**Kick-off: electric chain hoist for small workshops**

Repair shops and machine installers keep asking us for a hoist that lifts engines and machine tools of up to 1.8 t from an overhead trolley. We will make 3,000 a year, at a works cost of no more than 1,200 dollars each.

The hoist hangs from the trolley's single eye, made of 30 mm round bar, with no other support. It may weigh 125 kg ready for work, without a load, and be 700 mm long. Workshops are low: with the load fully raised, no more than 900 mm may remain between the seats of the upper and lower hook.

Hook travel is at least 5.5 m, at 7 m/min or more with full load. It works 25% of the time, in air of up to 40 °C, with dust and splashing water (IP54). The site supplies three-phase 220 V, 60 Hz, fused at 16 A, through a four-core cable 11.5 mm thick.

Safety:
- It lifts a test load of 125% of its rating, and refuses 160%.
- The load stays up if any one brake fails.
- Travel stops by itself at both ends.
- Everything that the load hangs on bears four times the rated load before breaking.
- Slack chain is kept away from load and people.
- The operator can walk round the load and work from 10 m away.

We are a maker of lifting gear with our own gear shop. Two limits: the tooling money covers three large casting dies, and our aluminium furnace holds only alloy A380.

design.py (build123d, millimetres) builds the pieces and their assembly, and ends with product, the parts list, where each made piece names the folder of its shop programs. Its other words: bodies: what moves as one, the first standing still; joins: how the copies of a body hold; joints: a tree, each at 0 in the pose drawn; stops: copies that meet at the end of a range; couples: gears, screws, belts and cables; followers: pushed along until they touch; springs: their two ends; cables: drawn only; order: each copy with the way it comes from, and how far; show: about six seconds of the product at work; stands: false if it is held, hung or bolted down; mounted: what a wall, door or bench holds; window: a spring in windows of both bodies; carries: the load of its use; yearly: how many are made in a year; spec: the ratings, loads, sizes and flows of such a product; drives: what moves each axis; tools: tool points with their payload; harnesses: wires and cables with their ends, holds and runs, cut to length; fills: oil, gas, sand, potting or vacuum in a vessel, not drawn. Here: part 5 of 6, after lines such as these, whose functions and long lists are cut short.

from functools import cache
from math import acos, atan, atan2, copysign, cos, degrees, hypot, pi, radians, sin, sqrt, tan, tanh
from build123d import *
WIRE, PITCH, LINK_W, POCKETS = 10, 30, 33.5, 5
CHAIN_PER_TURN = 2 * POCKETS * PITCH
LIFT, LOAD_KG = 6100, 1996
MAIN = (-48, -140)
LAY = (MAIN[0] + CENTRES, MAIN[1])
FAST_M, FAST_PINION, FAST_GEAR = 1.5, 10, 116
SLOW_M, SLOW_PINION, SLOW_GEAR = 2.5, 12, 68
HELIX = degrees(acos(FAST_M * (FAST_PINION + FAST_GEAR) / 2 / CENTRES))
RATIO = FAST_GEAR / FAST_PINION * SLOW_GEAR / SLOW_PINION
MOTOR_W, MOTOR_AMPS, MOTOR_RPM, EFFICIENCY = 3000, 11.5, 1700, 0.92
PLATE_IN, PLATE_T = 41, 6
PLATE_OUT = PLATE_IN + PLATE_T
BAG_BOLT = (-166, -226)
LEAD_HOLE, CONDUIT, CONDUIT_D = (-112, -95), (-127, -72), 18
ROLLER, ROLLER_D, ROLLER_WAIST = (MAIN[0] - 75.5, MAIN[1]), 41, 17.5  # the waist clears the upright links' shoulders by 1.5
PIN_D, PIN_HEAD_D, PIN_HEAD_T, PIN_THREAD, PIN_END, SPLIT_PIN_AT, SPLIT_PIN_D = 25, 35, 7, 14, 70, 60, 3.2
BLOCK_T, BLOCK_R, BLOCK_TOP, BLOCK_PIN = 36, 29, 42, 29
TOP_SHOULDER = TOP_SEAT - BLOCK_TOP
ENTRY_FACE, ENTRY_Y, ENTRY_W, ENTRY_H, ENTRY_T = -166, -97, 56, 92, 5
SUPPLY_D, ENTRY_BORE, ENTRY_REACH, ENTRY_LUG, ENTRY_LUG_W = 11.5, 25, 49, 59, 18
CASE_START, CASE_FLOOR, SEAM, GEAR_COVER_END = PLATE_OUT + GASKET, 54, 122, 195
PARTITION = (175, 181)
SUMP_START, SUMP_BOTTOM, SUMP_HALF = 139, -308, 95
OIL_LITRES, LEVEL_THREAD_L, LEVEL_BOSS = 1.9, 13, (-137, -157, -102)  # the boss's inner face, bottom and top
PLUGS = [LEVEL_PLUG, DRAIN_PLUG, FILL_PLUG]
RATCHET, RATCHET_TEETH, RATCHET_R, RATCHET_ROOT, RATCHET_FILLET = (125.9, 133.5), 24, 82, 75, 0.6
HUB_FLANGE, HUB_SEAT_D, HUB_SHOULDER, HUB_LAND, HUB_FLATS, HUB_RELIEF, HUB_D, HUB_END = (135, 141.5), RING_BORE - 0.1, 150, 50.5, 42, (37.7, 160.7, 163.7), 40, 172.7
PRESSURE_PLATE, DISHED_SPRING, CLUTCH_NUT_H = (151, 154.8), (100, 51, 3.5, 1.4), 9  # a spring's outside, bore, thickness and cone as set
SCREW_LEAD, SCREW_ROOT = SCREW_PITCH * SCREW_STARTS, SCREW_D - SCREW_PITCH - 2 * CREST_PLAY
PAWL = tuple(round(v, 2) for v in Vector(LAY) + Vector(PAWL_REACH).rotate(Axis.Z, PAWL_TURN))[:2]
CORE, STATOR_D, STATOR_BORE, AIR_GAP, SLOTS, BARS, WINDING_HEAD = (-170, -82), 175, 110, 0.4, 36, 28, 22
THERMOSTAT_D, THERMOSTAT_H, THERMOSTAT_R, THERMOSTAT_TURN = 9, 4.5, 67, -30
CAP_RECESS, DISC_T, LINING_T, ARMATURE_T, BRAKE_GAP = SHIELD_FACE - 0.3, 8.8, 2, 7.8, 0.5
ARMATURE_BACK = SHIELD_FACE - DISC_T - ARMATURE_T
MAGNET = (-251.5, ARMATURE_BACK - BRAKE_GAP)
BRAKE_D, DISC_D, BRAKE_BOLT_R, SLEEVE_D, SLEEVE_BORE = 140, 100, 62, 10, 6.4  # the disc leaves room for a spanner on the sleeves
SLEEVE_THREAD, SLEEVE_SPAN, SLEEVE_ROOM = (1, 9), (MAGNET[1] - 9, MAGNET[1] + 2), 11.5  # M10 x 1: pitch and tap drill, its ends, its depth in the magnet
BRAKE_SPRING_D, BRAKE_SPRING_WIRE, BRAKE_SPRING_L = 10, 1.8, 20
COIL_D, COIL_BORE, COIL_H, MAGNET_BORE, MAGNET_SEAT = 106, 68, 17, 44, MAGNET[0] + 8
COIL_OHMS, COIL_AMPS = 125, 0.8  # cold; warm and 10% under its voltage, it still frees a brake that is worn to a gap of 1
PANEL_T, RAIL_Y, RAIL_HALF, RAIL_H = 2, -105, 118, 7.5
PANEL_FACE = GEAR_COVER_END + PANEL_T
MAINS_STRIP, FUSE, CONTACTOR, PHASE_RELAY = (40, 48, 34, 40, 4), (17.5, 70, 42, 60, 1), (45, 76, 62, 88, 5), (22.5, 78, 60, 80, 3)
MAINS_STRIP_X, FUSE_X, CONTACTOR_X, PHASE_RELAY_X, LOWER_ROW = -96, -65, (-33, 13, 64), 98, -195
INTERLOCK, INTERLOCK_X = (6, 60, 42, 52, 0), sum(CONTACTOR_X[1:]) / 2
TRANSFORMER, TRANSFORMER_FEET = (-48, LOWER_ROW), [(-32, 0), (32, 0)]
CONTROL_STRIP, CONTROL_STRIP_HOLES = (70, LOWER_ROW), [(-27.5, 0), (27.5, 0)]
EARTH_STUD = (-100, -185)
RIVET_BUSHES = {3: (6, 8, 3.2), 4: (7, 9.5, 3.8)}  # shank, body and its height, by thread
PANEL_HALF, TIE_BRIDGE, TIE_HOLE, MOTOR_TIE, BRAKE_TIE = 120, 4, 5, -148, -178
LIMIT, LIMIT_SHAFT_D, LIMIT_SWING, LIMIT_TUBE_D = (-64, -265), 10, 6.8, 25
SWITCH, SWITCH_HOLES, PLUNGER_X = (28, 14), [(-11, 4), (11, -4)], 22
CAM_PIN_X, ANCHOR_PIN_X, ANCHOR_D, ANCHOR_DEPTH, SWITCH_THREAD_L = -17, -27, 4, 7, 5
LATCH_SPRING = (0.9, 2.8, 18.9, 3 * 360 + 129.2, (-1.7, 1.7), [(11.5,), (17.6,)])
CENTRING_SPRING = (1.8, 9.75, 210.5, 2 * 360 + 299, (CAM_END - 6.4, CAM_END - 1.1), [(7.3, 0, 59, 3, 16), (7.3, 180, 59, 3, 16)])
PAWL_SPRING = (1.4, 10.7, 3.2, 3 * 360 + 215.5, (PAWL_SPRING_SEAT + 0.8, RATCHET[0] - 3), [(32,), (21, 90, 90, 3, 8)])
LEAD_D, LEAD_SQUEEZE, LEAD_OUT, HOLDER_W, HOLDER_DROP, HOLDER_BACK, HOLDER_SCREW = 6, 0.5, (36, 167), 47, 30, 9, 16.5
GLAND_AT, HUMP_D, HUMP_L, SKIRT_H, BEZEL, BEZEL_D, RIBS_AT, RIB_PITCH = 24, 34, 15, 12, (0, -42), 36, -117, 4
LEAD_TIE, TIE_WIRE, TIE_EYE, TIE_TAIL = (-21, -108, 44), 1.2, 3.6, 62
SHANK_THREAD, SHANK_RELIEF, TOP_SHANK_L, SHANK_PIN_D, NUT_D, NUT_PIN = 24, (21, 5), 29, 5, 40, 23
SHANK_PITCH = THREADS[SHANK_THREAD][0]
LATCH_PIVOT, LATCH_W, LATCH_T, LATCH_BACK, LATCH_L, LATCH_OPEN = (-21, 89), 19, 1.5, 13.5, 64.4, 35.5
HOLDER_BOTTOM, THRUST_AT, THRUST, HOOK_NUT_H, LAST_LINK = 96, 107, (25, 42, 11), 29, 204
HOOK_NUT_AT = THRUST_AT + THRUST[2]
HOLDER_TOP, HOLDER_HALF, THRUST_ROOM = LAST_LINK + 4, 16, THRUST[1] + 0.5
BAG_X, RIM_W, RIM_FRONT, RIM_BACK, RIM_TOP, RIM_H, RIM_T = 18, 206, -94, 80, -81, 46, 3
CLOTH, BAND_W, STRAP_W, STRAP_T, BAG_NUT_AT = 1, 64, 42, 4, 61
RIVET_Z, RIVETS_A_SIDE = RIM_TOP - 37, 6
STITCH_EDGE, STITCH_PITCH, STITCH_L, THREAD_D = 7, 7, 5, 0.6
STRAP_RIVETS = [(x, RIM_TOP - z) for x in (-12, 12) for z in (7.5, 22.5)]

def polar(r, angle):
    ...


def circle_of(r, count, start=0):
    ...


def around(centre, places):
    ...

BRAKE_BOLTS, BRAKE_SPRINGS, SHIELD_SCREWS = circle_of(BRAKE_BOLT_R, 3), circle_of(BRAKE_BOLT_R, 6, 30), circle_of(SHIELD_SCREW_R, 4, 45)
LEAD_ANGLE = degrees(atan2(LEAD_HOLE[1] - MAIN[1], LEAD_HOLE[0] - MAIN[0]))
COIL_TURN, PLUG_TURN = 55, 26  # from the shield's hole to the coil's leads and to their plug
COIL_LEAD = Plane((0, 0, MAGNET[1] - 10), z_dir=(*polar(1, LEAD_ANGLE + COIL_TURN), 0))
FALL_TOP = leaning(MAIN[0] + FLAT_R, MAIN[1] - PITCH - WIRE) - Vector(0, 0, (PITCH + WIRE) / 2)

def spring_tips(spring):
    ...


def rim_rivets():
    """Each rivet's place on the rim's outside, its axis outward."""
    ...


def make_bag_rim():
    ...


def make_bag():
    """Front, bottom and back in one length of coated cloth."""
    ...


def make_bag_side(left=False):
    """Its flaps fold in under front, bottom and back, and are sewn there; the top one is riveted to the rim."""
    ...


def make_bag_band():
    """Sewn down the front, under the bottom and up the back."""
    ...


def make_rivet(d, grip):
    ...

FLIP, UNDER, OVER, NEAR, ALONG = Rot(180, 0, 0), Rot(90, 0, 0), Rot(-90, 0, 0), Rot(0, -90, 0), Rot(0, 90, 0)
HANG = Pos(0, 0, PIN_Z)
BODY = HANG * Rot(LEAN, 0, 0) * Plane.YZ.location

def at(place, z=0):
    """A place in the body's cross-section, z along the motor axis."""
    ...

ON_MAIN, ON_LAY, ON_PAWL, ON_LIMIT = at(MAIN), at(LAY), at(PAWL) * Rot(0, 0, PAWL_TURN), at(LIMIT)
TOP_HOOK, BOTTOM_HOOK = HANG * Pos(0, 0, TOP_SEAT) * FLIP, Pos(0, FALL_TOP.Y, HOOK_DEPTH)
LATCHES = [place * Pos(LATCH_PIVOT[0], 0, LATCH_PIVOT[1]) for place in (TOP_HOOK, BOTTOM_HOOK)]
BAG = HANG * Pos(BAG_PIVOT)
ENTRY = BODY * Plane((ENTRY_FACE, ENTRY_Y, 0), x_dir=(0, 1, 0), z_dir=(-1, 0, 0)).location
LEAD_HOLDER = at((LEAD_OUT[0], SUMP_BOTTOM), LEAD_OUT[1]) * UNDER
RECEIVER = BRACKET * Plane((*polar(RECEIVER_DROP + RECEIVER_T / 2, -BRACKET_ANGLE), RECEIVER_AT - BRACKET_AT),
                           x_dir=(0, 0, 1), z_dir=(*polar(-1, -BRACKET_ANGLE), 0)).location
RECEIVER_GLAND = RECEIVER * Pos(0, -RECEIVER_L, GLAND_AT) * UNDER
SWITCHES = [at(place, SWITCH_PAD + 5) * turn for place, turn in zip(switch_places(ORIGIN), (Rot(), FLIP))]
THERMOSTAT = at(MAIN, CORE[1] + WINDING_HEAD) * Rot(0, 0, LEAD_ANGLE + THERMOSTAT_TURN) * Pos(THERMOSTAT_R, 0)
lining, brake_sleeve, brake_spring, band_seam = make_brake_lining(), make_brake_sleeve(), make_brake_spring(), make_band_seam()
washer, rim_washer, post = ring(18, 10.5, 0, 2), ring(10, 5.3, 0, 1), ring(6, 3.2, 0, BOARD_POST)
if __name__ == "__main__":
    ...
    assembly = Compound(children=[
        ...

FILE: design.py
        BAG * make_bag_rim(),  # Bag rim-1
        *[BAG * Pos(x, RIM_FRONT - STRAP_T, z) * UNDER * make_rivet(5, STRAP_T + RIM_T) for x, z in STRAP_RIVETS],  # Strap rivet
        BAG * make_bag(),  # Bag-1
        BAG * make_bag_side(),  # Bag right side-1
        BAG * make_bag_side(left=True),  # Bag left side-1
        BAG * make_bag_band(),  # Bag band-1
        *[BAG * Pos(side * (BAND_W / 2 - STITCH_EDGE), 0) * band_seam for side in (-1, 1)],  # Band seam
        *[BAG * place * Pos(0, 0, -RIM_T - CLOTH - 1) * rim_washer for place in rim_rivets()],  # Rim washer
        *[BAG * place * make_rivet(5, RIM_T + CLOTH + 1) for place in rim_rivets()],  # Rim rivet
    ])


# ---------------------------------------------------------------- the product

ORANGE, ORANGE_NYLON, YELLOW, BLACK = "#fa6a1c paint", "#fb7d22 plastic", "#fca32e paint", "black paint"
PLATED, BLACKENED = "#c9b678 zinc steel", "blackened steel"
ALLOY_STEEL, GEAR_STEEL, SHAFT_STEEL = "alloy steel 42CrMo4", "case-hardening steel 20MnCr5", "steel C45"
FROM_COVER, FROM_MOTOR, FROM_ABOVE, FROM_BELOW = [1, 0, 0], [-1, 0, 0], [0, 0, 1], [0, 0, -1]


def point(place, *local):
    return list((place * Pos(*local)).position)


def way(place, *local):
    return list((place * Pos(*local)).position - place.position)


def made(material, finish, *names, **more):
    return {name: {"folder": name.lower().replace(" ", "_"), "material": material, "finish": finish, **more} for name in names}


def bought(kind, *names, **more):
    return {name: {"bought": kind, **more} for name in names}


def thread(male, d, pitch, start, end, centre=(0, 0)):
    return {"male": male, "d": d, "pitch": pitch, "from": [*centre, start], "to": [*centre, end]}


def each(name, count, first=1):
    return [f"{name}-{k}" for k in range(first, first + count)]


def rings(name, k=1):
    return [f"{name} bearing inner-{k}", f"{name} bearing outer-{k}"]


def put(copies, side=None, travel=60, **more):
    return {"put": [copies] if isinstance(copies, str) else copies, **({"from": side, "travel": travel} if side else {}), **more}


def stacked(side, travel, *layers):
    return [put(copies, side, travel) for copies in layers]


def hinge(name, on, moves, place, axis=(0, 0, 1), **more):
    return {"name": name, "type": "hinge", "on": on, "moves": moves, "at": point(place), "axis": way(place, *axis), **more}


def legs(copy, spring, place, first, second):
    """A torsion spring between two bodies, from tip to tip."""
    start, end = spring_tips(spring)
    return {"copy": copy, "from": [first, point(place, *start)], "to": [second, point(place, *end)]}


def latch_steps(k):
    place = LATCHES[k - 1]
    return [put(f"Latch spring-{k}", way(place, -1, 0, 0), 20), put(f"Latch-{k}", path=[way(place, 0, 0, 45), way(place, -30, 0, 0)]),
            put(f"Latch rivet-{k}", way(place, 0, -1, 0), 30)]


BODY_DOWN = way(BODY, 0, -1, 0)
HOIST_UP = 210
MM_A_DEGREE = CHAIN_PER_TURN / 360
WHEEL_TORQUE = MOTOR_W / (MOTOR_RPM * pi / 30) * RATIO * EFFICIENCY
SHOW_TURN = 360
LININGS = {"Brake ring-1": "Brake flange-1", "Brake ring-2": "Clutch hub-1", "Friction ring-1": "Clutch hub-1", "Friction ring-2": "Pressure plate-1"}
JOURNALS = [("Large wheel", 1, "Pocket wheel-1"), ("Small wheel", 1, "Pocket wheel-1"), ("Shaft", 1, "Long shaft-1"), ("Tip", 1, "Long shaft-1"),
            ("Pinion", 1, "Pinion shaft-1"), ("Clutch", 1, "Pinion shaft-1"), ("Rotor", 1, "Rotor shaft-1"), ("Rotor", 2, "Rotor shaft-1")]


# ---------------------------------------------------------------- wiring

MAIN_K, UP_K, DOWN_K = each("Contactor", 3)
RAIL_UNITS = {"Mains terminals-1": (MAINS_STRIP_X, MAINS_STRIP), "Fuse holder-1": (FUSE_X, FUSE), "Phase relay-1": (PHASE_RELAY_X, PHASE_RELAY),
              **{copy: (x, CONTACTOR) for copy, x in zip((MAIN_K, UP_K, DOWN_K), CONTACTOR_X)}}
TOP, BOTTOM, COIL_LEVEL = 1, -1, 25
PHASES = list(enumerate(("brown", "black", "grey"), 1))
SUPPLY_CORES = [*[(f"L{k}", colour, MOTOR_AMPS) for k, colour in PHASES], ("PE", "green-yellow", 0)]
LEAD_CORES = [("24V", "red", 1), ("0V", "blue", 0.2), ("MAIN", "white", 0.4), ("UP", "yellow", 0.4), ("DOWN", "black", 0.4)]
# The supply cable's free end is stowed in the bag's mouth; the receiver's lead is tied in a hank
SUPPLY_TAIL = [(50, -105, -347), (11, -115, -340), (-8, -126, -314), (-4, -140, -280), (2, -158, -236), (4, -169, -195)]
LEAD_HANK = [[(13, -72, 48), (-12, -84, 49)],
             [(-24, -135, 54), (-26, -175, 51), (-28, -219, 38), (-29, -232, 27), (-30, -234, 11), (-29, -226, -2), (-28, -211, -7), (-26, -196, -1),
              (-24, -180, 15), (-21, -158, 38), (-20, -135, 47.5)],
             [(-37, -79, 42), (-60, -52, 43), (-52, -20, 43), (-15, -9, 42), (22, -21, 42), (34, -52, 42), (23, -76, 42), (-9, -83, 41.5)],
             [(-33, -138, 41.5), (-47, -164, 36), (-47, -188, 29), (-36, -202, 25), (-18, -205, GLAND_AT), (-3, -194, GLAND_AT)]]
# Where the lead passes through the tie, and its way there
HANK_PASSES = {f"tie {k}": ((x, 0, z), (0, (-1) ** k, 0)) for k, (x, z) in enumerate(circle_of(TIE_EYE, 3, 90), 1)}


def wire_end(copy, by, place, where, out, row=(1, 0, 0), **more):
    return {"on": copy, "by": by, "at": point(place, *where), "out": way(place, *out), "row": way(place, *row), **more}


def clamps(copy, side, first, count, level=None):
    """Neighbouring screw terminals on the top or bottom of a unit on the rail."""
    x, (width, height, shoulder, _, poles) = RAIL_UNITS[copy]
    pitch = width / poles
    where = (x - width / 2 + pitch * (first - 1 + count / 2), RAIL_Y + side * height / 2, PANEL_FACE + (level or shoulder - 8))
    return wire_end(copy, "ferrule", BODY, where, (0, side, 0), pitch=pitch)


def transformer_end(x):
    return wire_end("Transformer-1", "ferrule", at(TRANSFORMER, PANEL_FACE), (x, 9, 55), (0, 1, 0), pitch=10)


def strip_end(side):
    return wire_end("Control terminals-1", "ferrule", at(CONTROL_STRIP, PANEL_FACE), (-3.75, 10 * side, 10), (0, side, 0), pitch=7.5)


def breakout(where, along):
    return {"at": point(BODY, *where), "along": way(BODY, *along)}


def brake_plug(side, **more):
    """One half of the pair under the motor's cap."""
    return {"by": "Micro-Fit 2", "at": point(BODY, *in_motor(77.5, -222, PLUG_TURN)), "out": way(BODY, *polar(side, LEAD_ANGLE + PLUG_TURN + 90), 0),
            "row": FROM_COVER, **more}


def panel_tie(y, bundle):
    return {"tie": "Panel-1", **breakout((TIE_BRIDGE / 2 - PANEL_HALF, y, PANEL_FACE + bundle / 2), (0, -1, 0))}


def dressed(start, length, end, *points, **more):
    """Wires bent by hand through points of the body."""
    return {"via": [start, length, *[point(BODY, *p) for p in points], end], "dressed": True, **more}


def in_motor(r, z, turn=0):
    return (*around(MAIN, [polar(r, LEAD_ANGLE + turn)])[0], z)


def in_conduit(x, y):
    return [(CONDUIT[0] + x, CONDUIT[1] + y, z) for z in (PLATE_IN - 8, PLATE_OUT, SEAM, PARTITION[0], PARTITION[1] + 8)]


def jumper(name, net, size, amps, start, length, end, *points):
    return {"name": name, "after": "Phase relay-1", "ends": {"a": start, "b": end}, "runs": [dressed("a", length, "b", *points)],
            "wires": [[net, "a.1", "b.1", size, amps]]}


HARNESSES = [
    {"name": "Supply", "after": "Phase relay-1",
     "ends": {"mains": {"by": "open", "at": point(HANG, *SUPPLY_TAIL[0]), "out": [-1, -0.3, 0]},
              "jacket": {"by": "strip", "at": point(ENTRY, 0, 0, -10), "along": way(ENTRY, 0, 0, -1)},
              "block": clamps("Mains terminals-1", TOP, 1, 3), "earth": clamps("Mains terminals-1", TOP, 4, 1), "fuse": clamps("Fuse holder-1", TOP, 1, 1)},
     "holds": {"gland": {"by": "Supply gland-1", "at": point(ENTRY, 0, 0, ENTRY_T + 15), "along": way(ENTRY, 0, 0, -1)},
               "mouth": breakout(in_conduit(0, 4)[-1], (0, 0, 1))},
     # The earth core is the longest, so that it lets go last
     "runs": [["mains", 264, *[point(HANG, *p) for p in SUPPLY_TAIL[1:]], "gland", 30, "jacket"],
              dressed("jacket", 215, "mouth", (-134, -88, 8), *in_conduit(0, 4)[:-1]), dressed("mouth", 55, "block", (-122, -64, 209), (-110, -62, 221)),
              dressed("mouth", 74, "earth", (-112, -62, 205), (-88, -56, 208)), dressed("block", 57, "fuse", (-92, -56, 229), (-72, -54, 232))],
     "cables": [{"kind": "4x2.5 rubber cable", "d": SUPPLY_D, "from": "mains", "to": "jacket",
                 "cores": [[net, str(k), str(k), colour, amps] for k, (net, colour, amps) in enumerate(SUPPLY_CORES, 1)]}],
     "wires": [*[[net, f"jacket.{k}", f"block.{k}" if amps else "earth.1", f"2.5 mm2 {colour}", amps] for k, (net, colour, amps) in enumerate(SUPPLY_CORES, 1)],
               ["L1", "block.1", "fuse.1", "1.5 mm2 brown", 0.2]]},
    jumper("Earth", "PE", "2.5 mm2 green-yellow", 0, clamps("Mains terminals-1", BOTTOM, 4, 1), 54,
           wire_end("Earth screw-1", "ring M4", at(EARTH_STUD, PANEL_FACE), (0, 0, 0.5), (0, 1, 0), (0, 0, 1))),
    {"name": "Feed", "after": "Phase relay-1",
     "ends": {"block": clamps("Mains terminals-1", BOTTOM, 1, 3), "main": clamps(MAIN_K, BOTTOM, 1, 3), "primary": transformer_end(-15)},
     "runs": [dressed("block", 93, "main", (-98, -155, 236), (-58, -163, 250)), dressed("main", 42, "primary")],
     "wires": [*[[f"L{k}", f"block.{k}", f"main.{k}", f"2.5 mm2 {colour}", MOTOR_AMPS] for k, colour in PHASES],
               ["L2", "main.2", "primary.1", "1.5 mm2 black", 0.2]]},
    {"name": "Line bridges", "after": "Phase relay-1",
     "ends": {"main": clamps(MAIN_K, TOP, 1, 3), "up": clamps(UP_K, TOP, 1, 3), "down": clamps(DOWN_K, TOP, 1, 3), "relay": clamps("Phase relay-1", TOP, 1, 3)},
     "runs": [dressed(*run, (x + 1, -52.5, 251), (x + 27, -52.5, 251)) for run, x in zip((("main", 56, "up"), ("up", 61, "down"), ("down", 53, "relay")), CONTACTOR_X)],
     "wires": [[f"LINE{k}", f"{a}.{k}", f"{b}.{k}", f"1.5 mm2 {colour} PTFE", amps] for k, colour in PHASES
               for a, b, amps in (("main", "up", MOTOR_AMPS), ("up", "down", MOTOR_AMPS), ("down", "relay", 0.1))]},
    # The motor's leads lie loose in the conduit: undone at the panel, they let gear cover or motor come off
    {"name": "Motor", "after": "@motor",
     "ends": {"stator": wire_end("Stator winding-1", "lead", BODY, in_motor(74.5, CORE[1] + WINDING_HEAD - 1.4), (0, 0, 1), (*polar(1, LEAD_ANGLE + 90), 0)),
              "up": clamps(UP_K, BOTTOM, 1, 3), "down": clamps(DOWN_K, BOTTOM, 1, 3), "ac": {"board": "Rectifier board-1", "ref": "J1", "keyed": "white housing"}},
     "holds": {"tie": panel_tie(MOTOR_TIE, 5.5)},
     "runs": [dressed("stator", 333, "tie", in_motor(76, -45), in_motor(78, -25), *in_conduit(2, -4.5), (-126, -92, 203), (-124, -128, 201)),
              dressed("tie", 188, "up", (-116, -168, 212), (-106, -168, 252), (-85, -164, 262), (-20, -164, 262), cover="ties"),
              dressed("up", 71, "down", (30, -166, 262)), dressed("down", 52, "ac", (46, -172, 245))],
     "wires": [*[[net, f"up.{k}", f"{end}.{pin}", f"2.5 mm2 {colour} PTFE", MOTOR_AMPS] for net, (k, colour) in zip("UVW", PHASES)
                 for end, pin in (("stator", k), ("down", 4 - k))],
               ["W", "down.1", "ac.1", "AWG16 black silicone", COIL_AMPS], ["V", "down.2", "ac.2", "AWG16 black silicone", COIL_AMPS]]},
    {"name": "Coil leads", "after": "Brake screw-3",
     "ends": {"coil": wire_end("Brake coil-1", "lead", BODY, in_motor(COIL_D / 2, MAGNET[1] - 10, COIL_TURN), tuple(COIL_LEAD.z_dir), (0, 0, 1)),
              "plug": brake_plug(1, mates="Brake.socket", fitted_in_place=True, after="@motor")},
     "runs": [dressed("coil", 52, "plug", in_motor(69, MAGNET[1] - 10, COIL_TURN), in_motor(77, -230, COIL_TURN - 7))],
     "wires": [["BRAKE", "plug.1", "coil.1", "0.5 mm2 red PTFE", COIL_AMPS], ["VF", "plug.2", "coil.2", "0.5 mm2 blue PTFE", COIL_AMPS]]},
    {"name": "Brake", "after": "@motor",
     "ends": {"socket": brake_plug(-1, mates="Coil leads.plug", fitted_in_place=True),
              "dc": {"board": "Rectifier board-1", "ref": "J2", "keyed": "red housing", "fitted_in_place": True}},
     "holds": {"groove": {"by": "glue", "on": "Stator core-1", "after": "Stator winding-1", **breakout(in_motor(85.7, CORE[1] - 10), (0, 0, 1))},
               "tie": panel_tie(BRAKE_TIE, 2.7)},
     "runs": [dressed("socket", 151, "groove", in_motor(77, -217, 2), in_motor(77, -208), in_motor(77.5, -200), in_motor(81, -190),
                      in_motor(85.7, CORE[0] - 4), in_motor(85.7, CORE[0] + 10)),
              dressed("groove", 395, "tie", in_motor(85, CORE[1] + 4), in_motor(81, -58), in_motor(83, -35), *in_conduit(-5, -4), (-133, -92, 203), (-130, -150, 200)),
              dressed("tie", 207, "dc", (-116, -194, 208), (-106, -188, 256), (-90, -178, 266), (-20, -178, 266), cover="ties")],
     "wires": [["BRAKE", "dc.1", "socket.1", "0.5 mm2 red PTFE", COIL_AMPS], ["VF", "dc.2", "socket.2", "0.5 mm2 blue PTFE", COIL_AMPS]]},
    {"name": "Brake contacts", "after": "Phase relay-1",
     "ends": {"plug": {"board": "Rectifier board-1", "ref": "J3", "keyed": "black housing"},
              **{f"{name} {end}": clamps(copy, side, 5, 1) for name, copy in (("up", UP_K), ("down", DOWN_K)) for end, side in (("in", BOTTOM), ("out", TOP))}},
     "holds": {"fork": breakout((20, -170, 244), (1, 0.3, 0))},
     "runs": [dressed("plug", 28, "fork"), dressed("fork", 26, "up in"), dressed("up in", 86, "down in", (36, -154, 270), (80, -154, 270)),
              dressed("fork", 133, "up out", (INTERLOCK_X, -155, 246), (INTERLOCK_X, -130, 253), (INTERLOCK_X, -80, 253), (INTERLOCK_X, -57, 246)),
              dressed("up out", 77, "down out", (38, -56, 266), (80, -57, 266))],
     "wires": [[net, a, b, "0.5 mm2 red PTFE", COIL_AMPS] for net, a, b in (("PLUS", "plug.1", "up in.1"), ("PLUS", "up in.1", "down in.1"),
                                                                     ("BRAKE", "plug.2", "up out.1"), ("BRAKE", "up out.1", "down out.1"))]},
    {"name": "Fused line", "after": "@motor",
     "ends": {"thermostat": wire_end("Thermostat-1", "lead", THERMOSTAT, (0, THERMOSTAT_D / 2, 2.5), (0, 1, 0)),
              "fuse": clamps("Fuse holder-1", BOTTOM, 1, 1), "primary": transformer_end(-5)},
     "holds": {"fork": breakout((-75, -156, 214), (1, 0, 0))},
     "runs": [dressed("thermostat", 395, "fork", in_motor(77, -56, -6), in_motor(79, -45, -3.7), in_motor(79, -30, -3.7), *in_conduit(7, 0),
                      (-119, -80, 200), (-120, -100, 210), (-120, -130, 210), (-105, -143, 209), (-88, -154, 213)),
              dressed("fork", 24, "fuse"), dressed("fork", 64, "primary", (-58, -157, 220), (-53, -159, 244))],
     "wires": [["L1F", "fuse.1", "thermostat.1", "0.5 mm2 brown PTFE", 0.2], ["L1T", "thermostat.2", "primary.1", "0.5 mm2 white PTFE", 0.2]]},
    {"name": "Control", "after": "Phase relay-1",
     "ends": {"secondary": transformer_end(10), "strip": strip_end(TOP), "relay": clamps("Phase relay-1", BOTTOM, 2, 2),
              "main": clamps(MAIN_K, BOTTOM, 2, 2, COIL_LEVEL), "up": clamps(UP_K, BOTTOM, 3, 1, COIL_LEVEL), "down": clamps(DOWN_K, BOTTOM, 3, 1, COIL_LEVEL),
              "up break": clamps(UP_K, BOTTOM, 4, 1), "down break": clamps(DOWN_K, BOTTOM, 4, 1),
              **{end: wire_end(copy, "spade 4.8", place, (14, 0, 0), (1, 0, 0), (0, 1, 0), pitch=8)
                 for end, copy, place in zip(("upper", "lower"), each("Limit switch", 2), SWITCHES)}},
     "holds": {"left": breakout((-10, -163, 226), (1, 0, 0)), "right": breakout((52, -163, 226), (1, 0, 0)), "pocket": breakout((38, -265, 155), (-1, 0, 0))},
     "runs": [*[dressed("left", *run) for run in ((45, "secondary"), (35, "main"), (31, "up"), (62, "right"))],
              *[dressed("right", *run) for run in ((45, "up break"), (21, "down"), (39, "down break"), (60, "relay"), (32, "strip"))],
              dressed("right", 147, "pocket", (42, -180, 226), (42, -215, 218), (42, -240, 192), (54, -260, 166)),
              dressed("pocket", 51, "upper"), dressed("pocket", 51, "lower")],
     "wires": [[net, a, b, f"0.75 mm2 {'blue' if net in ('0V', 'COMMON') else 'red'}", 1] for net, a, b in (
         ("24V", "secondary.1", "strip.1"), ("0V", "secondary.2", "strip.2"), ("0V", "secondary.2", "main.2"), ("0V", "strip.2", "relay.1"),
         ("MAIN", "strip.3", "main.1"), ("COMMON", "relay.2", "down.1"), ("COMMON", "down.1", "up.1"),
         ("UP", "strip.4", "upper.1"), ("UP2", "upper.2", "down break.1"), ("DOWN", "strip.5", "lower.1"), ("DOWN2", "lower.2", "up break.1"))]},
    jumper("Up interlock", "UP3", "0.75 mm2 red", 0.4, clamps(DOWN_K, TOP, 4, 1), 87, clamps(UP_K, TOP, 2, 1, COIL_LEVEL), (68, -54, 240), (16, -54, 229)),
    jumper("Down interlock", "DOWN3", "0.75 mm2 red", 0.4, clamps(UP_K, TOP, 4, 1), 54, clamps(DOWN_K, TOP, 2, 1, COIL_LEVEL), (27, -53, 244), (49, -53, 227)),
    {"name": "Receiver lead", "after": "Gland nut-1",
     "ends": {"strip": {**strip_end(BOTTOM), "after": "Receiver screw-2"}, "radio": {"board": "Receiver board-1", "ref": "J1"},
              "jacket": {"by": "strip", "at": point(RECEIVER_GLAND, 0, 0, -15), "along": way(RECEIVER, 0, 1, 0)}},
     "holds": {"clamp": {"by": "Lead clamp-1", "at": point(LEAD_HOLDER, 0, 0, HOLDER_DROP), "along": BODY_DOWN},
               **{name: {"by": "Lead tie-1", "after": "Lead tie-1", "at": point(RECEIVER * Pos(LEAD_TIE), *where), "along": way(RECEIVER, *along)}
                  for name, (where, along) in HANK_PASSES.items()},
               "gland": {"by": "Receiver gland-1", "at": point(RECEIVER_GLAND, 0, 0, 15), "along": way(RECEIVER, 0, 1, 0)}},
     "runs": [dressed("strip", 145, "clamp", (64, -228, 206), *[(LEAD_OUT[0], y, LEAD_OUT[1]) for y in (-285, SUMP_BOTTOM)]),
              *[{"via": [start, length, *[point(RECEIVER, *p) for p in loop], end], "dressed": True}
                for start, length, loop, end in zip(["clamp", *HANK_PASSES], (78, 299, 291, 173), LEAD_HANK, [*HANK_PASSES, "gland"])],
              ["gland", 30, "jacket"], ["jacket", 32, "radio"]],
     "cables": [{"kind": "5x0.5 cable", "d": LEAD_D, "from": "strip", "to": "jacket",
                 "cores": [[net, str(k), str(k), colour, amps] for k, (net, colour, amps) in enumerate(LEAD_CORES, 1)]}],
     "wires": [[net, f"jacket.{k}", f"radio.{k}", f"0.5 mm2 {colour}", amps] for k, (net, colour, amps) in enumerate(LEAD_CORES, 1)]},
]

product = {
    "name": "Electric chain hoist, 2 t",
    "yearly": 3000,
    "pieces": {
        **made("ductile iron", ORANGE, "Centre frame"),
        **made("cast iron", ORANGE, "Gear case", "Gear cover"),
        **made("cast iron", "cast iron", "End shield"),
        **made(ALLOY_STEEL, BLACKENED, "Chain guide"),
        **made("aluminium A380", ORANGE, "Motor housing", "Motor cap", "Control cover"),
        **made("structural steel S355", BLACK, "Motor plate"),
        **made("structural steel S355", BLACK, "Gear plate", threads=[thread(False, 8, 1.25, 0, PLATE_T, BAG_BOLT)]),
        **made("mild steel S235", PLATED, "Stay sleeve", "Pin spacer", "Pin washer"),
        **made(ALLOY_STEEL, PLATED, "Suspension pin", threads=[thread(True, PIN_THREAD, 2, PLATE_OUT + 4.7, PIN_END)]),
        **made(ALLOY_STEEL, ORANGE, "Top block", threads=[thread(False, SHANK_THREAD, SHANK_PITCH, BLOCK_TOP, 12)]),
        **made(ALLOY_STEEL, ORANGE, "Top hook", threads=[thread(True, SHANK_THREAD, SHANK_PITCH, TOP_SHOULDER + SHANK_RELIEF[1], TOP_SHOULDER + TOP_SHANK_L)]),
        **made(ALLOY_STEEL, ORANGE, "Bottom hook", threads=[thread(True, SHANK_THREAD, SHANK_PITCH, HOOK_NUT_AT + SHANK_RELIEF[1], HOOK_NUT_AT + HOOK_NUT_H)]),
        **made(ALLOY_STEEL, BLACKENED, "Hook nut", threads=[thread(False, SHANK_THREAD, SHANK_PITCH, 0, HOOK_NUT_H)]),
        **made(ALLOY_STEEL, ORANGE, "Hook holder"),
        **made(SHAFT_STEEL, BLACK, "Chain stop"),
        **made("structural steel S355", BLACK, "Limit plate"),
        **made("steel DC01", PLATED, "Latch"),
        **made("structural steel S355", PLATED, "Receiver bracket", "Nut plate"),
        **made("spring steel", "steel", "Latch spring", "Pawl spring", "Centring spring", "Brake spring"),
        **made("spring steel", BLACKENED, "Hook buffer", "Tail buffer"),
        **made("PA6-GF30", ORANGE_NYLON, "Cable entry", threads=[thread(False, 20, 1.5, ENTRY_T, 0)]),
        **made("PA6-GF30", ORANGE_NYLON, "Lead holder", "Lead clamp"),
        **made(GEAR_STEEL, "steel", "Pocket wheel", "Guide roller", "Load gear", "Long shaft", "Pinion shaft", "Intermediate gear", "Ratchet", "Pawl", "Pawl pin"),

        **made(ALLOY_STEEL, "steel", "Clutch hub", threads=[thread(True, HUB_D, 1.5, HUB_RELIEF[2], HUB_END)]),
        **made(ALLOY_STEEL, "steel", "Coupling", "Brake flange"),
        **made(SHAFT_STEEL, "steel", "Pressure plate", "Rotor shaft", "Brake hub"),
        **made("aramid paper", "#9aa79a plastic", "Plate gasket", "Case gasket"),
        **made("foam", "#e0621c rubber", "Cover gasket"),  # both of closed-cell sponge rubber
        **made("foam", "black rubber", "Lid gasket"),
        **made("bakelite", "#7a6248 plastic", "Friction ring", "Brake ring"),  # a wet-clutch lining of fibres in phenolic resin, friction 0.12 in oil
        **made("electrical steel M400-50A", "steel", "Stator core", "Rotor core"),
        **made("copper winding", "copper", "Stator winding", "Brake coil"),
        **made("PA6 V0", "white plastic", "Coil bobbin"),
        **made("cast epoxy", "black plastic", "Coil potting"),
        **made("aluminium A380", "aluminium", "Rotor cage"),  # the die-caster's alloy for pure aluminium; bars and rings are sized for 5.5% slip with it
        **made("mild steel S235", "zinc steel", "Brake disc", "Armature", "Brake magnet", "Limit shaft"),
        **made(SHAFT_STEEL, "zinc steel", "Brake sleeve", threads=[thread(True, SLEEVE_D, SLEEVE_THREAD[0], *SLEEVE_SPAN)]),
        **made("bakelite", "#5a5548 plastic", "Brake lining"),  # a fibre-filled phenolic friction compound
        **made("mild steel S235", BLACK, "Limit paddle", "Paddle hub", "Limit tube"),
        **made("acetal (POM)", "black plastic", "Limit cam"),
        **made("galvanised steel DX51D", "zinc steel", "Panel"),
        **made("FR4", "green plastic", "Rectifier board", "Receiver board"),
        **made("ABS", "black plastic", "Receiver case", "Receiver lid"),
        **made("structural steel S355", YELLOW, "Bag strap"),
        **made("mild steel S235", YELLOW, "Bag rim"),
        **made("fabric", "#fca63a plastic", "Bag", "Bag right side", "Bag left side"),
        **made("fabric", "#fb9c3c plastic", "Bag band"),
        **bought("load chain 10 x 30 grade 100", "Load chain", "Chain fall", "Chain heap", material="steel", finish=BLACKENED),
        # All bearings have C3 clearance. The wheel's large one and the rotor's are sealed and greased for life; the others run in the oil
        **bought("BEARING 6014", "Large wheel bearing inner", "Large wheel bearing outer"),
        **bought("BEARING 6210", "Small wheel bearing inner", "Small wheel bearing outer"),
        **bought("BEARING 6903", "Shaft bearing inner", "Shaft bearing outer"),
        **bought("BEARING 6200", "Tip bearing inner", "Tip bearing outer"),
        **bought("BEARING 6305", "Pinion bearing inner", "Pinion bearing outer"),
        **bought("BEARING 6204", "Clutch bearing inner", "Clutch bearing outer"),
        **bought("BEARING 6205", "Rotor bearing inner", "Rotor bearing outer"),
        **bought("thrust ball bearing 51105", "Thrust bearing seat", "Thrust bearing washer", material="steel", finish="steel"),
        **bought("shaft lip seal 58 x 72 x 8 NBR with dust lip", "Wheel seal", material="rubber NBR", finish="black rubber"),
        **bought("shaft lip seal 17 x 26 x 7 NBR", "Shaft seal", material="rubber NBR", finish="black rubber"),
        **bought("cable grommet 10 x 5.5", "Lead grommet", material="rubber NBR", finish="black rubber"),
        **bought("cable grommet 18 x 14", "Motor grommet", material="silicone", finish="black rubber"),
        **bought("cable grommet 9 x 5", "Shield grommet", material="silicone", finish="black rubber"),
        **bought("cable grommet 7 x 4.5", "Coil grommet", material="silicone", finish="black rubber"),
        **bought("polyester sewing thread, ticket 10", "Band seam", material="fabric", finish="#e2702a plastic", flexible=True),
        **bought("sintered bronze bush 10 x 13 x 10", "Roller bush", material="sintered bronze", finish="bronze"),
        **bought("sintered bronze flanged bush 10 x 16 x 8", "Limit bush", material="sintered bronze", finish="bronze"),
        **bought("O-ring 30 x 2 NBR", "Entry seal", material="rubber NBR", finish="black rubber"),
        **bought("serrated contact washer 6.4 x 10 x 0.7", "Cover washer", material="spring steel", finish="zinc steel"),
        **bought("shim ring DIN 988 10 x 16 x 1", "Roller shim", material="steel", finish="steel"),
        **bought("shim ring DIN 988 22 x 30 x 1", "Shaft shim", material="steel", finish="steel"),
        **bought("shim ring DIN 988 37 x 47 x 1", "Pinion shim", material="steel", finish="steel"),
        **bought("shim ring DIN 988 6 x 12 x 1", "Gasket stop", material="steel", finish="steel"),
        **bought("rivet bush M4", "Panel bush", material="steel", finish="zinc steel", threads=[thread(False, 4, 0.7, PANEL_T, -RIVET_BUSHES[4][2])]),
        **bought("rivet bush M3", "Small bush", material="steel", finish="zinc steel", threads=[thread(False, 3, 0.5, PANEL_T, -RIVET_BUSHES[3][2])]),
        **bought("toothed lock washer DIN 6798 A 4.3", "Earth lock washer", material="steel", finish="zinc steel"),
        **bought("disc spring DIN 2093 B 100", "Dished spring", material="spring steel", finish=BLACKENED),
        **bought("lock nut KMK 8 with locking screw", "Clutch nut", material="steel", finish="steel", threads=[thread(False, HUB_D, 1.5, 0, CLUTCH_NUT_H)]),
        **bought("circlip DIN 471 40", "Gear circlip", material="spring steel", finish=BLACKENED, flexible=True),
        **bought("circlip DIN 471 16", "Pawl circlip", material="spring steel", finish=BLACKENED, flexible=True),
        **bought("circlip DIN 472 90", "Bearing circlip", material="spring steel", finish=BLACKENED, flexible=True),
        **bought("washer ISO 7093 8", "Hub washer", material="steel", finish="zinc steel"),
        **bought("washer ISO 7093 10", "Cam washer", material="steel", finish="zinc steel"),
        **bought("wave spring washer 51 x 44 x 0.5, 150 N", "Wave washer", material="spring steel", finish=BLACKENED, flexible=True),
        **bought("hardened pull dowel ISO 8735 10 x 22", "Stop pin", material="steel", finish="steel"),
        **bought("DIN6799 7", "Cam clip"),
        **bought("parallel key DIN 6885 A 6 x 6 x 14", "Hub key", material="steel", finish="steel"),
        **bought("ISO2338 10x18", "Plate dowel"),
        **bought("ISO2338 10x28", "Case dowel"),
        **bought("ISO2338 8x22", "Cover dowel"),
        **bought("ISO2338 10x80", "Roller pin"),
        **bought("spring pin ISO 8752 5 x 36", "Shank pin", material="spring steel", finish=BLACKENED),
        **bought("ISO2338 4x24", "Anchor pin"),
        **bought("spring pin ISO 8752 3 x 20", "Paddle pin", material="spring steel", finish=BLACKENED),
        **bought("ISO4017 M10x110", "Stay bolt", finish=BLACKENED),
        **bought("spring washer DIN 127 10", "Stay washer", material="steel", finish=BLACKENED),
        **bought("ISO4032 M10", "Stay nut"),
        **bought("castle nut DIN 979 M14", "Castle nut", material="steel", finish=PLATED, threads=[thread(False, PIN_THREAD, 2, 0, 11)]),
        **bought("split pin ISO 1234 3.2 x 40", "Split pin", material="steel", finish="zinc steel", set=True),
        **bought("eye bolt DIN 580 M10", "Eye bolt", material="steel", finish="zinc steel", threads=[thread(True, 10, 1.5, 0, -17)]),
        **bought("screw plug DIN 908 M16 x 1.5", "Oil plug", material="steel", finish=BLACKENED, threads=[thread(True, 16, 1.5, 0, -12)]),
        **bought("vent plug M16 x 1.5 with sintered filter", "Vent plug", material="steel", finish=BLACKENED, threads=[thread(True, 16, 1.5, 0, -12)]),
        **bought("copper washer DIN 7603 A 16 x 20 x 1.5", "Plug seal", material="copper", finish="copper"),
        **bought("copper washer DIN 7603 A 10 x 16 x 1", "Screw seal", material="copper", finish="copper"),
        **bought("cable gland M20 x 1.5", "Supply gland", material="PA6", finish="black plastic", threads=[thread(True, 20, 1.5, 0, -8)]),
        **bought("cable gland M16 x 1.5", "Receiver gland", material="PA6", finish="black plastic", threads=[thread(True, 16, 1.5, 0, -8)]),
        **bought("ISO4762 M10x35", "Motor screw", finish=BLACKENED),
        **bought("ISO4762 M10x30", "Case screw", "Cap screw", finish=BLACKENED),
        **bought("spring washer DIN 7980 10", "Motor washer", material="spring steel", finish=BLACKENED),
        **bought("socket cap screw M8 x 120, fully threaded", "Bag bolt", material="steel", finish=BLACKENED, threads=[thread(True, 8, 1.25, 0, -120)]),
        **bought("ISO4762 M8x75", "Gear cover screw", finish=BLACKENED),
        **bought("ISO4762 M8x45", "Holder screw", finish=BLACKENED),
        **bought("ISO4762 M8x16", "Hub screw", finish=BLACKENED),
        **bought("ISO4762 M6x45", "Brake screw", finish=BLACKENED),
        **bought("ISO4762 M6x35", "Stop screw", finish=BLACKENED),
        **bought("ISO4762 M6x16", "Cover screw", finish=BLACKENED),
        **bought("ISO4762 M5x14", "Entry screw", finish=BLACKENED),
        **bought("ISO10642 M8x20", "Guide screw", finish=BLACKENED),
        **bought("ISO10642 M4x12", "Shield screw", finish=BLACKENED),
        **bought("ISO7040 M8", "Holder nut", "Bag nut"),
        **bought("ISO7040 M6", "Stop nut"),
        **bought("ISO7045 M5x10", "Panel screw", "Hanger screw"),
        **bought("ISO7045 M4x8", "Unit screw", "Earth screw"),
        **bought("ISO7045 M3x14", "Switch screw"),
        **bought("ISO7045 M3x12", "Small screw"),
        **bought("TAPPING 3.5x13", "Clamp screw"),
        **bought("ISO7045 M4x10", "Receiver screw"),
        **bought("gland lock nut M16 x 1.5", "Gland nut", material="PA6", finish="black plastic", threads=[thread(False, 16, 1.5, 0, 5)]),
        **bought("TAPPING 2.9x9.5", "Lid screw", "Board screw"),
        **bought("RIVET 4x19", "Latch rivet"),
        **bought("RIVET 5x7", "Strap rivet", finish=YELLOW),
        **bought("RIVET 5x5", "Rim rivet", finish="aluminium"),
        **bought("ISO7089 M5", "Rim washer"),
        **bought("cable tie 2.5 x 100", "Lead tie", material="PA6", finish="white plastic", flexible=True),
        **bought("panel light pipe 3 x 27", "Light pipe", material="PC", finish="clear"),
        **bought("nylon spacer 6 x 3.2 x 6", "Board post", material="PA6", finish="white plastic"),
        **bought("mounting rail EN 60715 35 x 7.5", "Rail", material="steel", finish="zinc steel"),
        **bought("contactor 3-pole 25 A, coil 24 V AC, with a break and a make contact P600, rail clip", "Contactor", finish="dark grey plastic", grams=350),
        **bought("mechanical interlock for two reversing contactors, rail clip", "Interlock", finish="light grey plastic", grams=20),
        **bought("phase sequence relay 220 V, rail clip", "Phase relay", finish="light grey plastic", grams=90),
        **bought("fuse holder with slow fuse 10 x 38 0.25 A, rail clip", "Fuse holder", finish="white plastic", grams=55),
        **bought("winding thermostat 150 C, break contact 250 V 2.5 A, with leads", "Thermostat", finish="white plastic", grams=2),
        **bought("terminal block 4-way 6 mm2 41 A, rail clip", "Mains terminals", finish="grey plastic", grams=60),
        **bought("terminal strip 6-way 1.5 mm2", "Control terminals", finish="black plastic", grams=30),
        **bought("control transformer 220 V / 24 V 30 VA", "Transformer", finish="dark grey paint", grams=620),
        **bought("micro switch 250 V 5 A, break contact", "Limit switch", finish="black plastic", grams=7),
        **bought("micro switch 250 V 5 A, break contact", "Switch plunger", finish="red plastic", grams=0.2),
    },
    "bodies": {
        "frame": ["Centre frame-1"],
        "top hook": ["Top block-1", "Top hook-1", "Shank pin-1", "Latch spring-1"],
        "top latch": ["Latch-1", "Latch rivet-1"],
        "wheel": ["Pocket wheel-1", "Large wheel bearing inner-1", "Small wheel bearing inner-1", "Load gear-1", "Gear circlip-1",
                  "Shaft seal-1", "Shaft shim-1", "Shaft bearing outer-1"],
        # The clutch hub also screws 0.8 along the shaft as far as its stop pin, and the gear slips on it under overload
        "layshaft": ["Pinion shaft-1", "Pinion bearing inner-1", "Clutch bearing inner-1", "Brake flange-1", *LININGS, "Clutch hub-1",
                     "Intermediate gear-1", "Pressure plate-1", *each("Dished spring", 2), "Clutch nut-1", "Stop pin-1"],
        "ratchet": ["Ratchet-1"],
        "pawl": ["Pawl-1"],
        # The brake disc also floats along its hub
        "rotor": ["Rotor shaft-1", "Rotor core-1", "Rotor cage-1", *each("Rotor bearing inner", 2), "Coupling-1", "Long shaft-1", "Shaft bearing inner-1",
                  "Tip bearing inner-1", "Hub key-1", "Brake hub-1", "Hub washer-1", "Hub screw-1", "Brake disc-1", *each("Brake lining", 2)],
        "armature": ["Armature-1"],
        "roller": ["Guide roller-1", *each("Roller bush", 2), *each("Roller shim", 2)],
        "block": [*each("Hook holder", 2), *each("Holder screw", 2), *each("Holder nut", 2), "Thrust bearing seat-1", "Chain fall-1", "Hook buffer-1", "Limit plate-1"],
        "hook": ["Bottom hook-1", "Thrust bearing washer-1", "Hook nut-1", "Shank pin-2", "Latch spring-2"],
        "latch": ["Latch-2", "Latch rivet-2"],
        "paddle": ["Limit paddle-1", "Paddle hub-1", "Paddle pin-1", "Limit shaft-1", "Limit cam-1", "Cam washer-1", "Cam clip-1"],
        "upper plunger": ["Switch plunger-1"],
        "lower plunger": ["Switch plunger-2"],
        "bag": ["Bag strap-1", "Bag rim-1", *each("Strap rivet", 4), "Bag-1", "Bag right side-1", "Bag left side-1", "Bag band-1", *each("Rim rivet", 4 * RIVETS_A_SIDE),
                *each("Rim washer", 4 * RIVETS_A_SIDE), "Chain heap-1", *each("Chain stop", 2), "Stop screw-1", "Stop nut-1", "Tail buffer-1", *each("Band seam", 2)],
    },
    "joins": [
        *[[f"{name} bearing inner-{k}", shaft, "press"] for name, k, shaft in JOURNALS],
        *[[pin, "Centre frame-1", "press"] for pin in [*each("Plate dowel", 2), *each("Case dowel", 2), "Roller pin-1"]],
        *[[piece, "Gear case-1", "press"] for piece in [*each("Cover dowel", 2), "Pawl pin-1", "Wheel seal-1"]],
        *[[piece, "Gear cover-1", "press"] for piece in ("Anchor pin-1", "Limit bush-3", "Lead grommet-1")],
        ["Limit bush-1", "Motor plate-1", "press"], ["Limit bush-2", "Gear plate-1", "press"],
        ["Shank pin-1", "Top hook-1", "press"], ["Shank pin-2", "Bottom hook-1", "press"], ["Paddle pin-1", "Paddle hub-1", "press"],
        ["Split pin-1", "Suspension pin-1", "stake"],  # its legs are bent open
        ["Shaft seal-1", "Pocket wheel-1", "press"], ["Motor grommet-1", "Motor housing-1", "press"], ["Shield grommet-1", "End shield-1", "press"],
        *[[copy, "Guide roller-1", "press"] for copy in each("Roller bush", 2)],
        # The stator is shrunk in, and the cage is die-cast into its core
        ["Stator core-1", "Motor housing-1", "press"], ["Rotor core-1", "Rotor shaft-1", "press"], ["Rotor cage-1", "Rotor core-1", "overmould"],
        # Winding and thermostat are laced and varnished, and the coil is varnished on its bobbin
        ["Stator winding-1", "Stator core-1", "glue"], ["Thermostat-1", "Stator winding-1", "glue"], ["Brake coil-1", "Coil bobbin-1", "glue"],
        *[["Coil potting-1", piece, "glue"] for piece in ("Brake magnet-1", "Coil bobbin-1", "Brake coil-1")], ["Coil grommet-1", "Brake magnet-1", "press"],
        *[[copy, back, "glue"] for copy, back in LININGS.items()],
        ["Stop pin-1", "Clutch hub-1", "glue"],  # oil-proof anaerobic retaining compound of medium strength, so that the pin can be pulled
        ["Bearing circlip-1", "Gear case-1", "snap"],
        *[[lining, "Brake disc-1", "glue"] for lining in each("Brake lining", 2)],
        ["Paddle hub-1", "Limit paddle-1", "weld"],  # MAG fillet
        *[[copy, "Panel-1", "press"] for copy in [*each("Panel bush", 5), *each("Small bush", 4)]],  # serrated and riveted over
        *[[unit, "Rail-1", "clamp"] for unit in [*RAIL_UNITS, "Interlock-1"]],
        ["Light pipe-1", "Receiver case-1", "glue"], ["Nut plate-1", "Receiver case-1", "glue"],
        *[[cloth, "Bag-1", "sew"] for cloth in ("Bag band-1", "Bag right side-1", "Bag left side-1")],
        *[[seam, "Bag band-1", "sew"] for seam in each("Band seam", 2)],
        *[["Hook buffer-1", half, "rests"] for half in each("Hook holder", 2)], ["Limit plate-1", "Hook buffer-1", "rests"],
        *[[half, "Bag-1", "rests"] for half in each("Chain stop", 2)],
    ],
    "joints": [
        hinge("wheel", "frame", "wheel", ON_MAIN, range=[(HOIST_UP - LIFT) / MM_A_DEGREE, HOIST_UP / MM_A_DEGREE]),
        {"name": "lift", "type": "cord", "on": "frame", "moves": "block", "at": point(HANG, *FALL_TOP), "axis": [0, 0, -1], "range": [-HOIST_UP, LIFT - HOIST_UP]},
        hinge("layshaft", "frame", "layshaft", at(LAY, RATCHET[0])),
        hinge("rotor", "frame", "rotor", at(MAIN, CORE[1])),
        hinge("ratchet", "frame", "ratchet", at(LAY, RATCHET[0])),
        hinge("pawl", "frame", "pawl", at(PAWL, RATCHET[0]), range=[0, 12]),
        hinge("roller", "frame", "roller", at(ROLLER)),  # it stands clear of seated links, and idles on one that lifts out of its pocket
        {"name": "brake", "type": "slide", "on": "frame", "moves": "armature", "at": point(at(MAIN, ARMATURE_BACK)), "axis": FROM_MOTOR, "range": [0, BRAKE_GAP]},
        hinge("swing", "frame", "top hook", BODY, range=[-45, 85], holds_by="load"),
        hinge("swivel", "block", "hook", BOTTOM_HOOK * Pos(0, 0, THRUST_AT)),
        hinge("top latch", "top hook", "top latch", LATCHES[0], (0, -1, 0), range=[0, LATCH_OPEN]),
        hinge("latch", "hook", "latch", LATCHES[1], (0, -1, 0), range=[0, LATCH_OPEN]),
        hinge("paddle", "frame", "paddle", ON_LIMIT, range=[-LIMIT_SWING, LIMIT_SWING]),
        *[{"name": f"{end} limit", "type": "slide", "on": "frame", "moves": f"{end} plunger", "at": point(place, PLUNGER_X - SWITCH[0], -8, 0),
           "axis": way(place, 0, 1, 0), "range": [0, 3]} for end, place in zip(("upper", "lower"), SWITCHES)],
        hinge("bag", "frame", "bag", at(BAG_BOLT, BAG_X), slack=True),
    ],
    "stops": [
        {"joint": "top latch", "at": 0, "between": ["Latch-1", "Top hook-1"]},
        {"joint": "latch", "at": 0, "between": ["Latch-2", "Bottom hook-1"]},
        *[{"joint": "paddle", "at": side * LIMIT_SWING, "between": ["Limit paddle-1", "Chain guide-1"]} for side in (-1, 1)],
        {"joint": "brake", "at": BRAKE_GAP, "between": ["Armature-1", "Brake magnet-1"]},
    ],
    "couples": [
        {"follows": "lift", "drive": "wheel", "ratio": -MM_A_DEGREE, "drum": "Pocket wheel-1"},
        {"follows": "layshaft", "drive": "wheel", "ratio": -SLOW_GEAR / SLOW_PINION, "between": ["Pinion shaft-1", "Load gear-1"]},
        {"follows": "rotor", "drive": "layshaft", "ratio": -FAST_GEAR / FAST_PINION, "between": ["Long shaft-1", "Intermediate gear-1"]},
    ],
    "followers": [
        {"joint": "pawl", "between": ["Pawl-1", "Ratchet-1"], "toward": -1},
        {"joint": "upper limit", "between": ["Switch plunger-1", "Limit cam-1"], "toward": -1},
        {"joint": "lower limit", "between": ["Switch plunger-2", "Limit cam-1"], "toward": -1},
    ],
    "springs": [
        *[{"copy": copy, "from": ["frame", point(ON_MAIN, *p, ARMATURE_BACK - BRAKE_SPRING_L)], "to": ["armature", point(ON_MAIN, *p, ARMATURE_BACK)]}
          for copy, p in zip(each("Brake spring", 6), BRAKE_SPRINGS)],
        legs("Latch spring-1", LATCH_SPRING, LATCHES[0] * UNDER, "top hook", "top latch"),
        legs("Latch spring-2", LATCH_SPRING, LATCHES[1] * UNDER, "hook", "latch"),
        legs("Pawl spring-1", PAWL_SPRING, ON_PAWL, "frame", "pawl"),
        {"copy": "Centring spring-1", "from": ["frame", point(ON_LIMIT, ANCHOR_PIN_X, -2.7, CENTRING_SPRING[4][0])],
         "to": ["paddle", point(ON_LIMIT, CAM_PIN_X, 2.7, CENTRING_SPRING[4][1])], "window": True},
    ],
    "harnesses": HARNESSES,
    # Power, 220 V three-phase, 11.5 A, from the site's isolator and 16 A fuses: supply cable, mains terminals, main contactor, two reversing contactors
    # that are interlocked by their break contacts and mechanically, stator in delta.
    # Brake, 99 V DC, 0.8 A: fused half-wave rectifier board across two motor phases, a make contact of either reversing contactor, brake coil.
    # That contact (IEC 60947-5-1 P600, 1.1 A at 125 V) breaks the direct current, and the springs set the brake within 0.05 s.
    # Control, 24 V AC, 1 A: fuse, winding thermostat and transformer across L1 and L2, phase relay, receiver lead. The receiver's two stop relays in series,
    # each with its own decoder, hold the main contactor; its up and down relays feed the reversing contactors through the upper and lower limit switches.
    # The buttons and the emergency stop are on the hand transmitter
    # Earth: terminal, earth screw and panel, whose screws bond the castings; the cover's washers bite through its coat.
    "cables": [{"d": WIRE, "finish": BLACKENED, "through": [["frame", point(HANG * Pos(FALL_TOP)), [0, 0, -1]],
                                                           ["block", point(BOTTOM_HOOK, 0, 0, HOLDER_TOP), [0, 0, -1]]]}],
    "drives": [
        {"joint": "wheel", "by": ["Stator core-1", "Rotor core-1"], "rated": round(WHEEL_TORQUE), "peak": round(2.2 * WHEEL_TORQUE),
         "speed": round(6 * MOTOR_RPM / RATIO), "brake": True},
        {"joint": "brake", "by": ["Brake magnet-1", "Armature-1"], "rated": 1200, "peak": 1500, "speed": 15},
    ],
    "tools": [{"on": "Bottom hook-1", "at": point(BOTTOM_HOOK), "payload_kg": LOAD_KG}],
    "carries": [{"on": ["Bottom hook-1"], "newtons": round(9.81 * LOAD_KG)}],
    "fills": [{"in": "Gear case-1", "of": "mineral oil", "litres": OIL_LITRES}],
    # Screws in metal that have no lock nut or lock washer go in with thread lock; the machined joints from frame to motor cap get flange sealant
    "order": [
        # Centre frame and chain path
        put("Centre frame-1"),
        {"group": "roller", "steps": [put("Guide roller-1"), *stacked(FROM_COVER, 60, "Roller bush-1", "Roller shim-1"),
                                      *stacked(FROM_MOTOR, 60, "Roller bush-2", "Roller shim-2")]},
        put("@roller", way(BODY, 0.1, -1, 0), 130),
        put("Roller pin-1", FROM_MOTOR, 90),
        {"group": "wheel", "steps": [put("Pocket wheel-1"), put(rings("Large wheel"), FROM_MOTOR)]},
        put("@wheel", FROM_MOTOR, 175),
        *stacked(BODY_DOWN, 90, "Chain guide-1", each("Guide screw", 4)),
        *stacked(FROM_COVER, 80, each("Case dowel", 2), "Gear plate-1", "Limit bush-2"),
        put(each("Stay bolt", 4), FROM_COVER, 120),
        *stacked(FROM_MOTOR, 120, each("Stay sleeve", 4), each("Plate dowel", 2), "Motor plate-1", each("Stay washer", 4), each("Stay nut", 4),
                 "Limit bush-1"),
        # Gearbox
        {"group": "gear case", "steps": [
            put("Gear case-1"),
            *stacked(FROM_COVER, 90, "Wheel seal-1", each("Cover dowel", 2), "Pawl pin-1", "Pawl spring-1", "Pawl-1", "Pawl circlip-1"),
            *[put(copy, way(BODY, *plug.z_dir)) for plug, *copies in zip(PLUGS, each("Plug seal", 3), [*each("Oil plug", 2), "Vent plug-1"]) for copy in copies]]},
        {"group": "output stage", "steps": [put("Pinion shaft-1"), put(rings("Pinion"), FROM_MOTOR), put("Load gear-1", way(BODY, -1, 0, 0))]},
        {"group": "long shaft", "steps": [put("Long shaft-1"), put(rings("Shaft"), FROM_MOTOR, 160)]},
        {"group": "brake flange", "steps": [put("Brake flange-1"), put("Brake ring-1", FROM_COVER)]},
        {"group": "clutch hub", "steps": [put("Clutch hub-1"), put("Brake ring-2", FROM_MOTOR), put("Friction ring-1", FROM_COVER)]},
        {"group": "pressure plate", "steps": [put("Pressure plate-1"), put("Friction ring-2", FROM_MOTOR)]},
        *stacked(FROM_COVER, 120, "Plate gasket-1", "@gear case", each("Screw seal", 4), each("Case screw", 4)),
        # The wheel is backed through the motor plate while its bearing is pressed on
        *stacked(FROM_COVER, 120, rings("Small wheel"), "Bearing circlip-1", "@output stage", "Gear circlip-1", "Shaft seal-1", "Shaft shim-1"),
        *stacked(FROM_COVER, 170, "@long shaft", "@brake flange", "Ratchet-1"),
        # The flange goes on that spline which leaves the stop pin 5 to 35 degrees from the slot's end when the hub is home
        put("@clutch hub", FROM_COVER, 60, lead=SCREW_LEAD, at=point(ON_LAY)),
        put("Stop pin-1", FROM_COVER),
        put("Intermediate gear-1", FROM_COVER, 70, lead=-pi * FAST_M * FAST_GEAR / sin(radians(HELIX)), at=point(ON_LAY)),
        # The clutch bearing is drawn on by a sleeve and a screw in the shaft's own end, so that no force passes the bearing below; the tip bearing goes on warm
        *stacked(FROM_COVER, 100, "@pressure plate", *each("Dished spring", 2), "Clutch nut-1", rings("Clutch"), rings("Tip"), "Case gasket-1", "Limit tube-1"),
        {"group": "gear cover", "steps": [
            put("Gear cover-1"),
            *stacked(FROM_MOTOR, 80, "Pinion shim-1", "Limit bush-3"),
            put("Anchor pin-1", FROM_COVER), put("Lead grommet-1", BODY_DOWN), put("Eye bolt-1", way(BODY, 0, 1, 0))]},
        *stacked(FROM_COVER, 100, "@gear cover", each("Gear cover screw", 6)),
        # Travel limits
        {"group": "paddle", "steps": [put("Limit paddle-1"), put("Paddle hub-1", FROM_COVER)]},
        put("@paddle", BODY_DOWN),
        put("Limit shaft-1", FROM_MOTOR, 240),
        put("Paddle pin-1", BODY_DOWN),
        *stacked(FROM_COVER, 60, "Limit cam-1", "Centring spring-1", ["Limit switch-1", "Switch plunger-1"], ["Limit switch-2", "Switch plunger-2"],
                 each("Switch screw", 4), "Cam washer-1"),
        put("Cam clip-1", BODY_DOWN, 12),
        # Top hook
        {"group": "top hook", "steps": [put("Top hook-1"), *latch_steps(1), put("Top block-1", FROM_BELOW), put("Shank pin-1", FROM_COVER)]},
        *stacked(FROM_ABOVE, 100, each("Pin spacer", 2), "@top hook"),
        put("Suspension pin-1", FROM_MOTOR, 130),
        *stacked(FROM_COVER, 30, "Pin washer-1", "Castle nut-1"),
        put("Split pin-1", way(BODY, 0, 1, 0)),
        # Switchgear and supply, while the wire window is open
        *stacked(way(ENTRY, 0, 0, 1), 60, "Entry seal-1", "Cable entry-1", each("Entry screw", 4), "Supply gland-1"),
        {"group": "panel", "steps": [
            put("Panel-1"), *stacked(FROM_MOTOR, 20, each("Panel bush", 5), each("Small bush", 4)),
            *stacked(FROM_COVER, 70, "Rail-1", "Transformer-1", each("Unit screw", 4), "Earth lock washer-1", "Earth screw-1", "Control terminals-1",
                     each("Board post", 2), "Rectifier board-1", each("Small screw", 4))]},
        *stacked(FROM_COVER, 70, "@panel", each("Panel screw", 4)),
        *stacked(way(BODY, 1, 0, 0), 260, "Mains terminals-1", "Fuse holder-1", MAIN_K, UP_K, "Interlock-1", DOWN_K, "Phase relay-1"),
        # Motor and brake; its leads are passed through window and conduit while it hangs beside its seat
        {"group": "stator", "steps": [put("Stator core-1"), put("Stator winding-1", in_place="wound"), put("Thermostat-1", FROM_COVER)]},
        {"group": "rotor", "steps": [put("Rotor core-1"), put("Rotor cage-1", FROM_COVER, 100), put("Rotor shaft-1", FROM_COVER, 170),
                                     put(rings("Rotor", 1), FROM_COVER), put(rings("Rotor", 2), FROM_MOTOR)]},
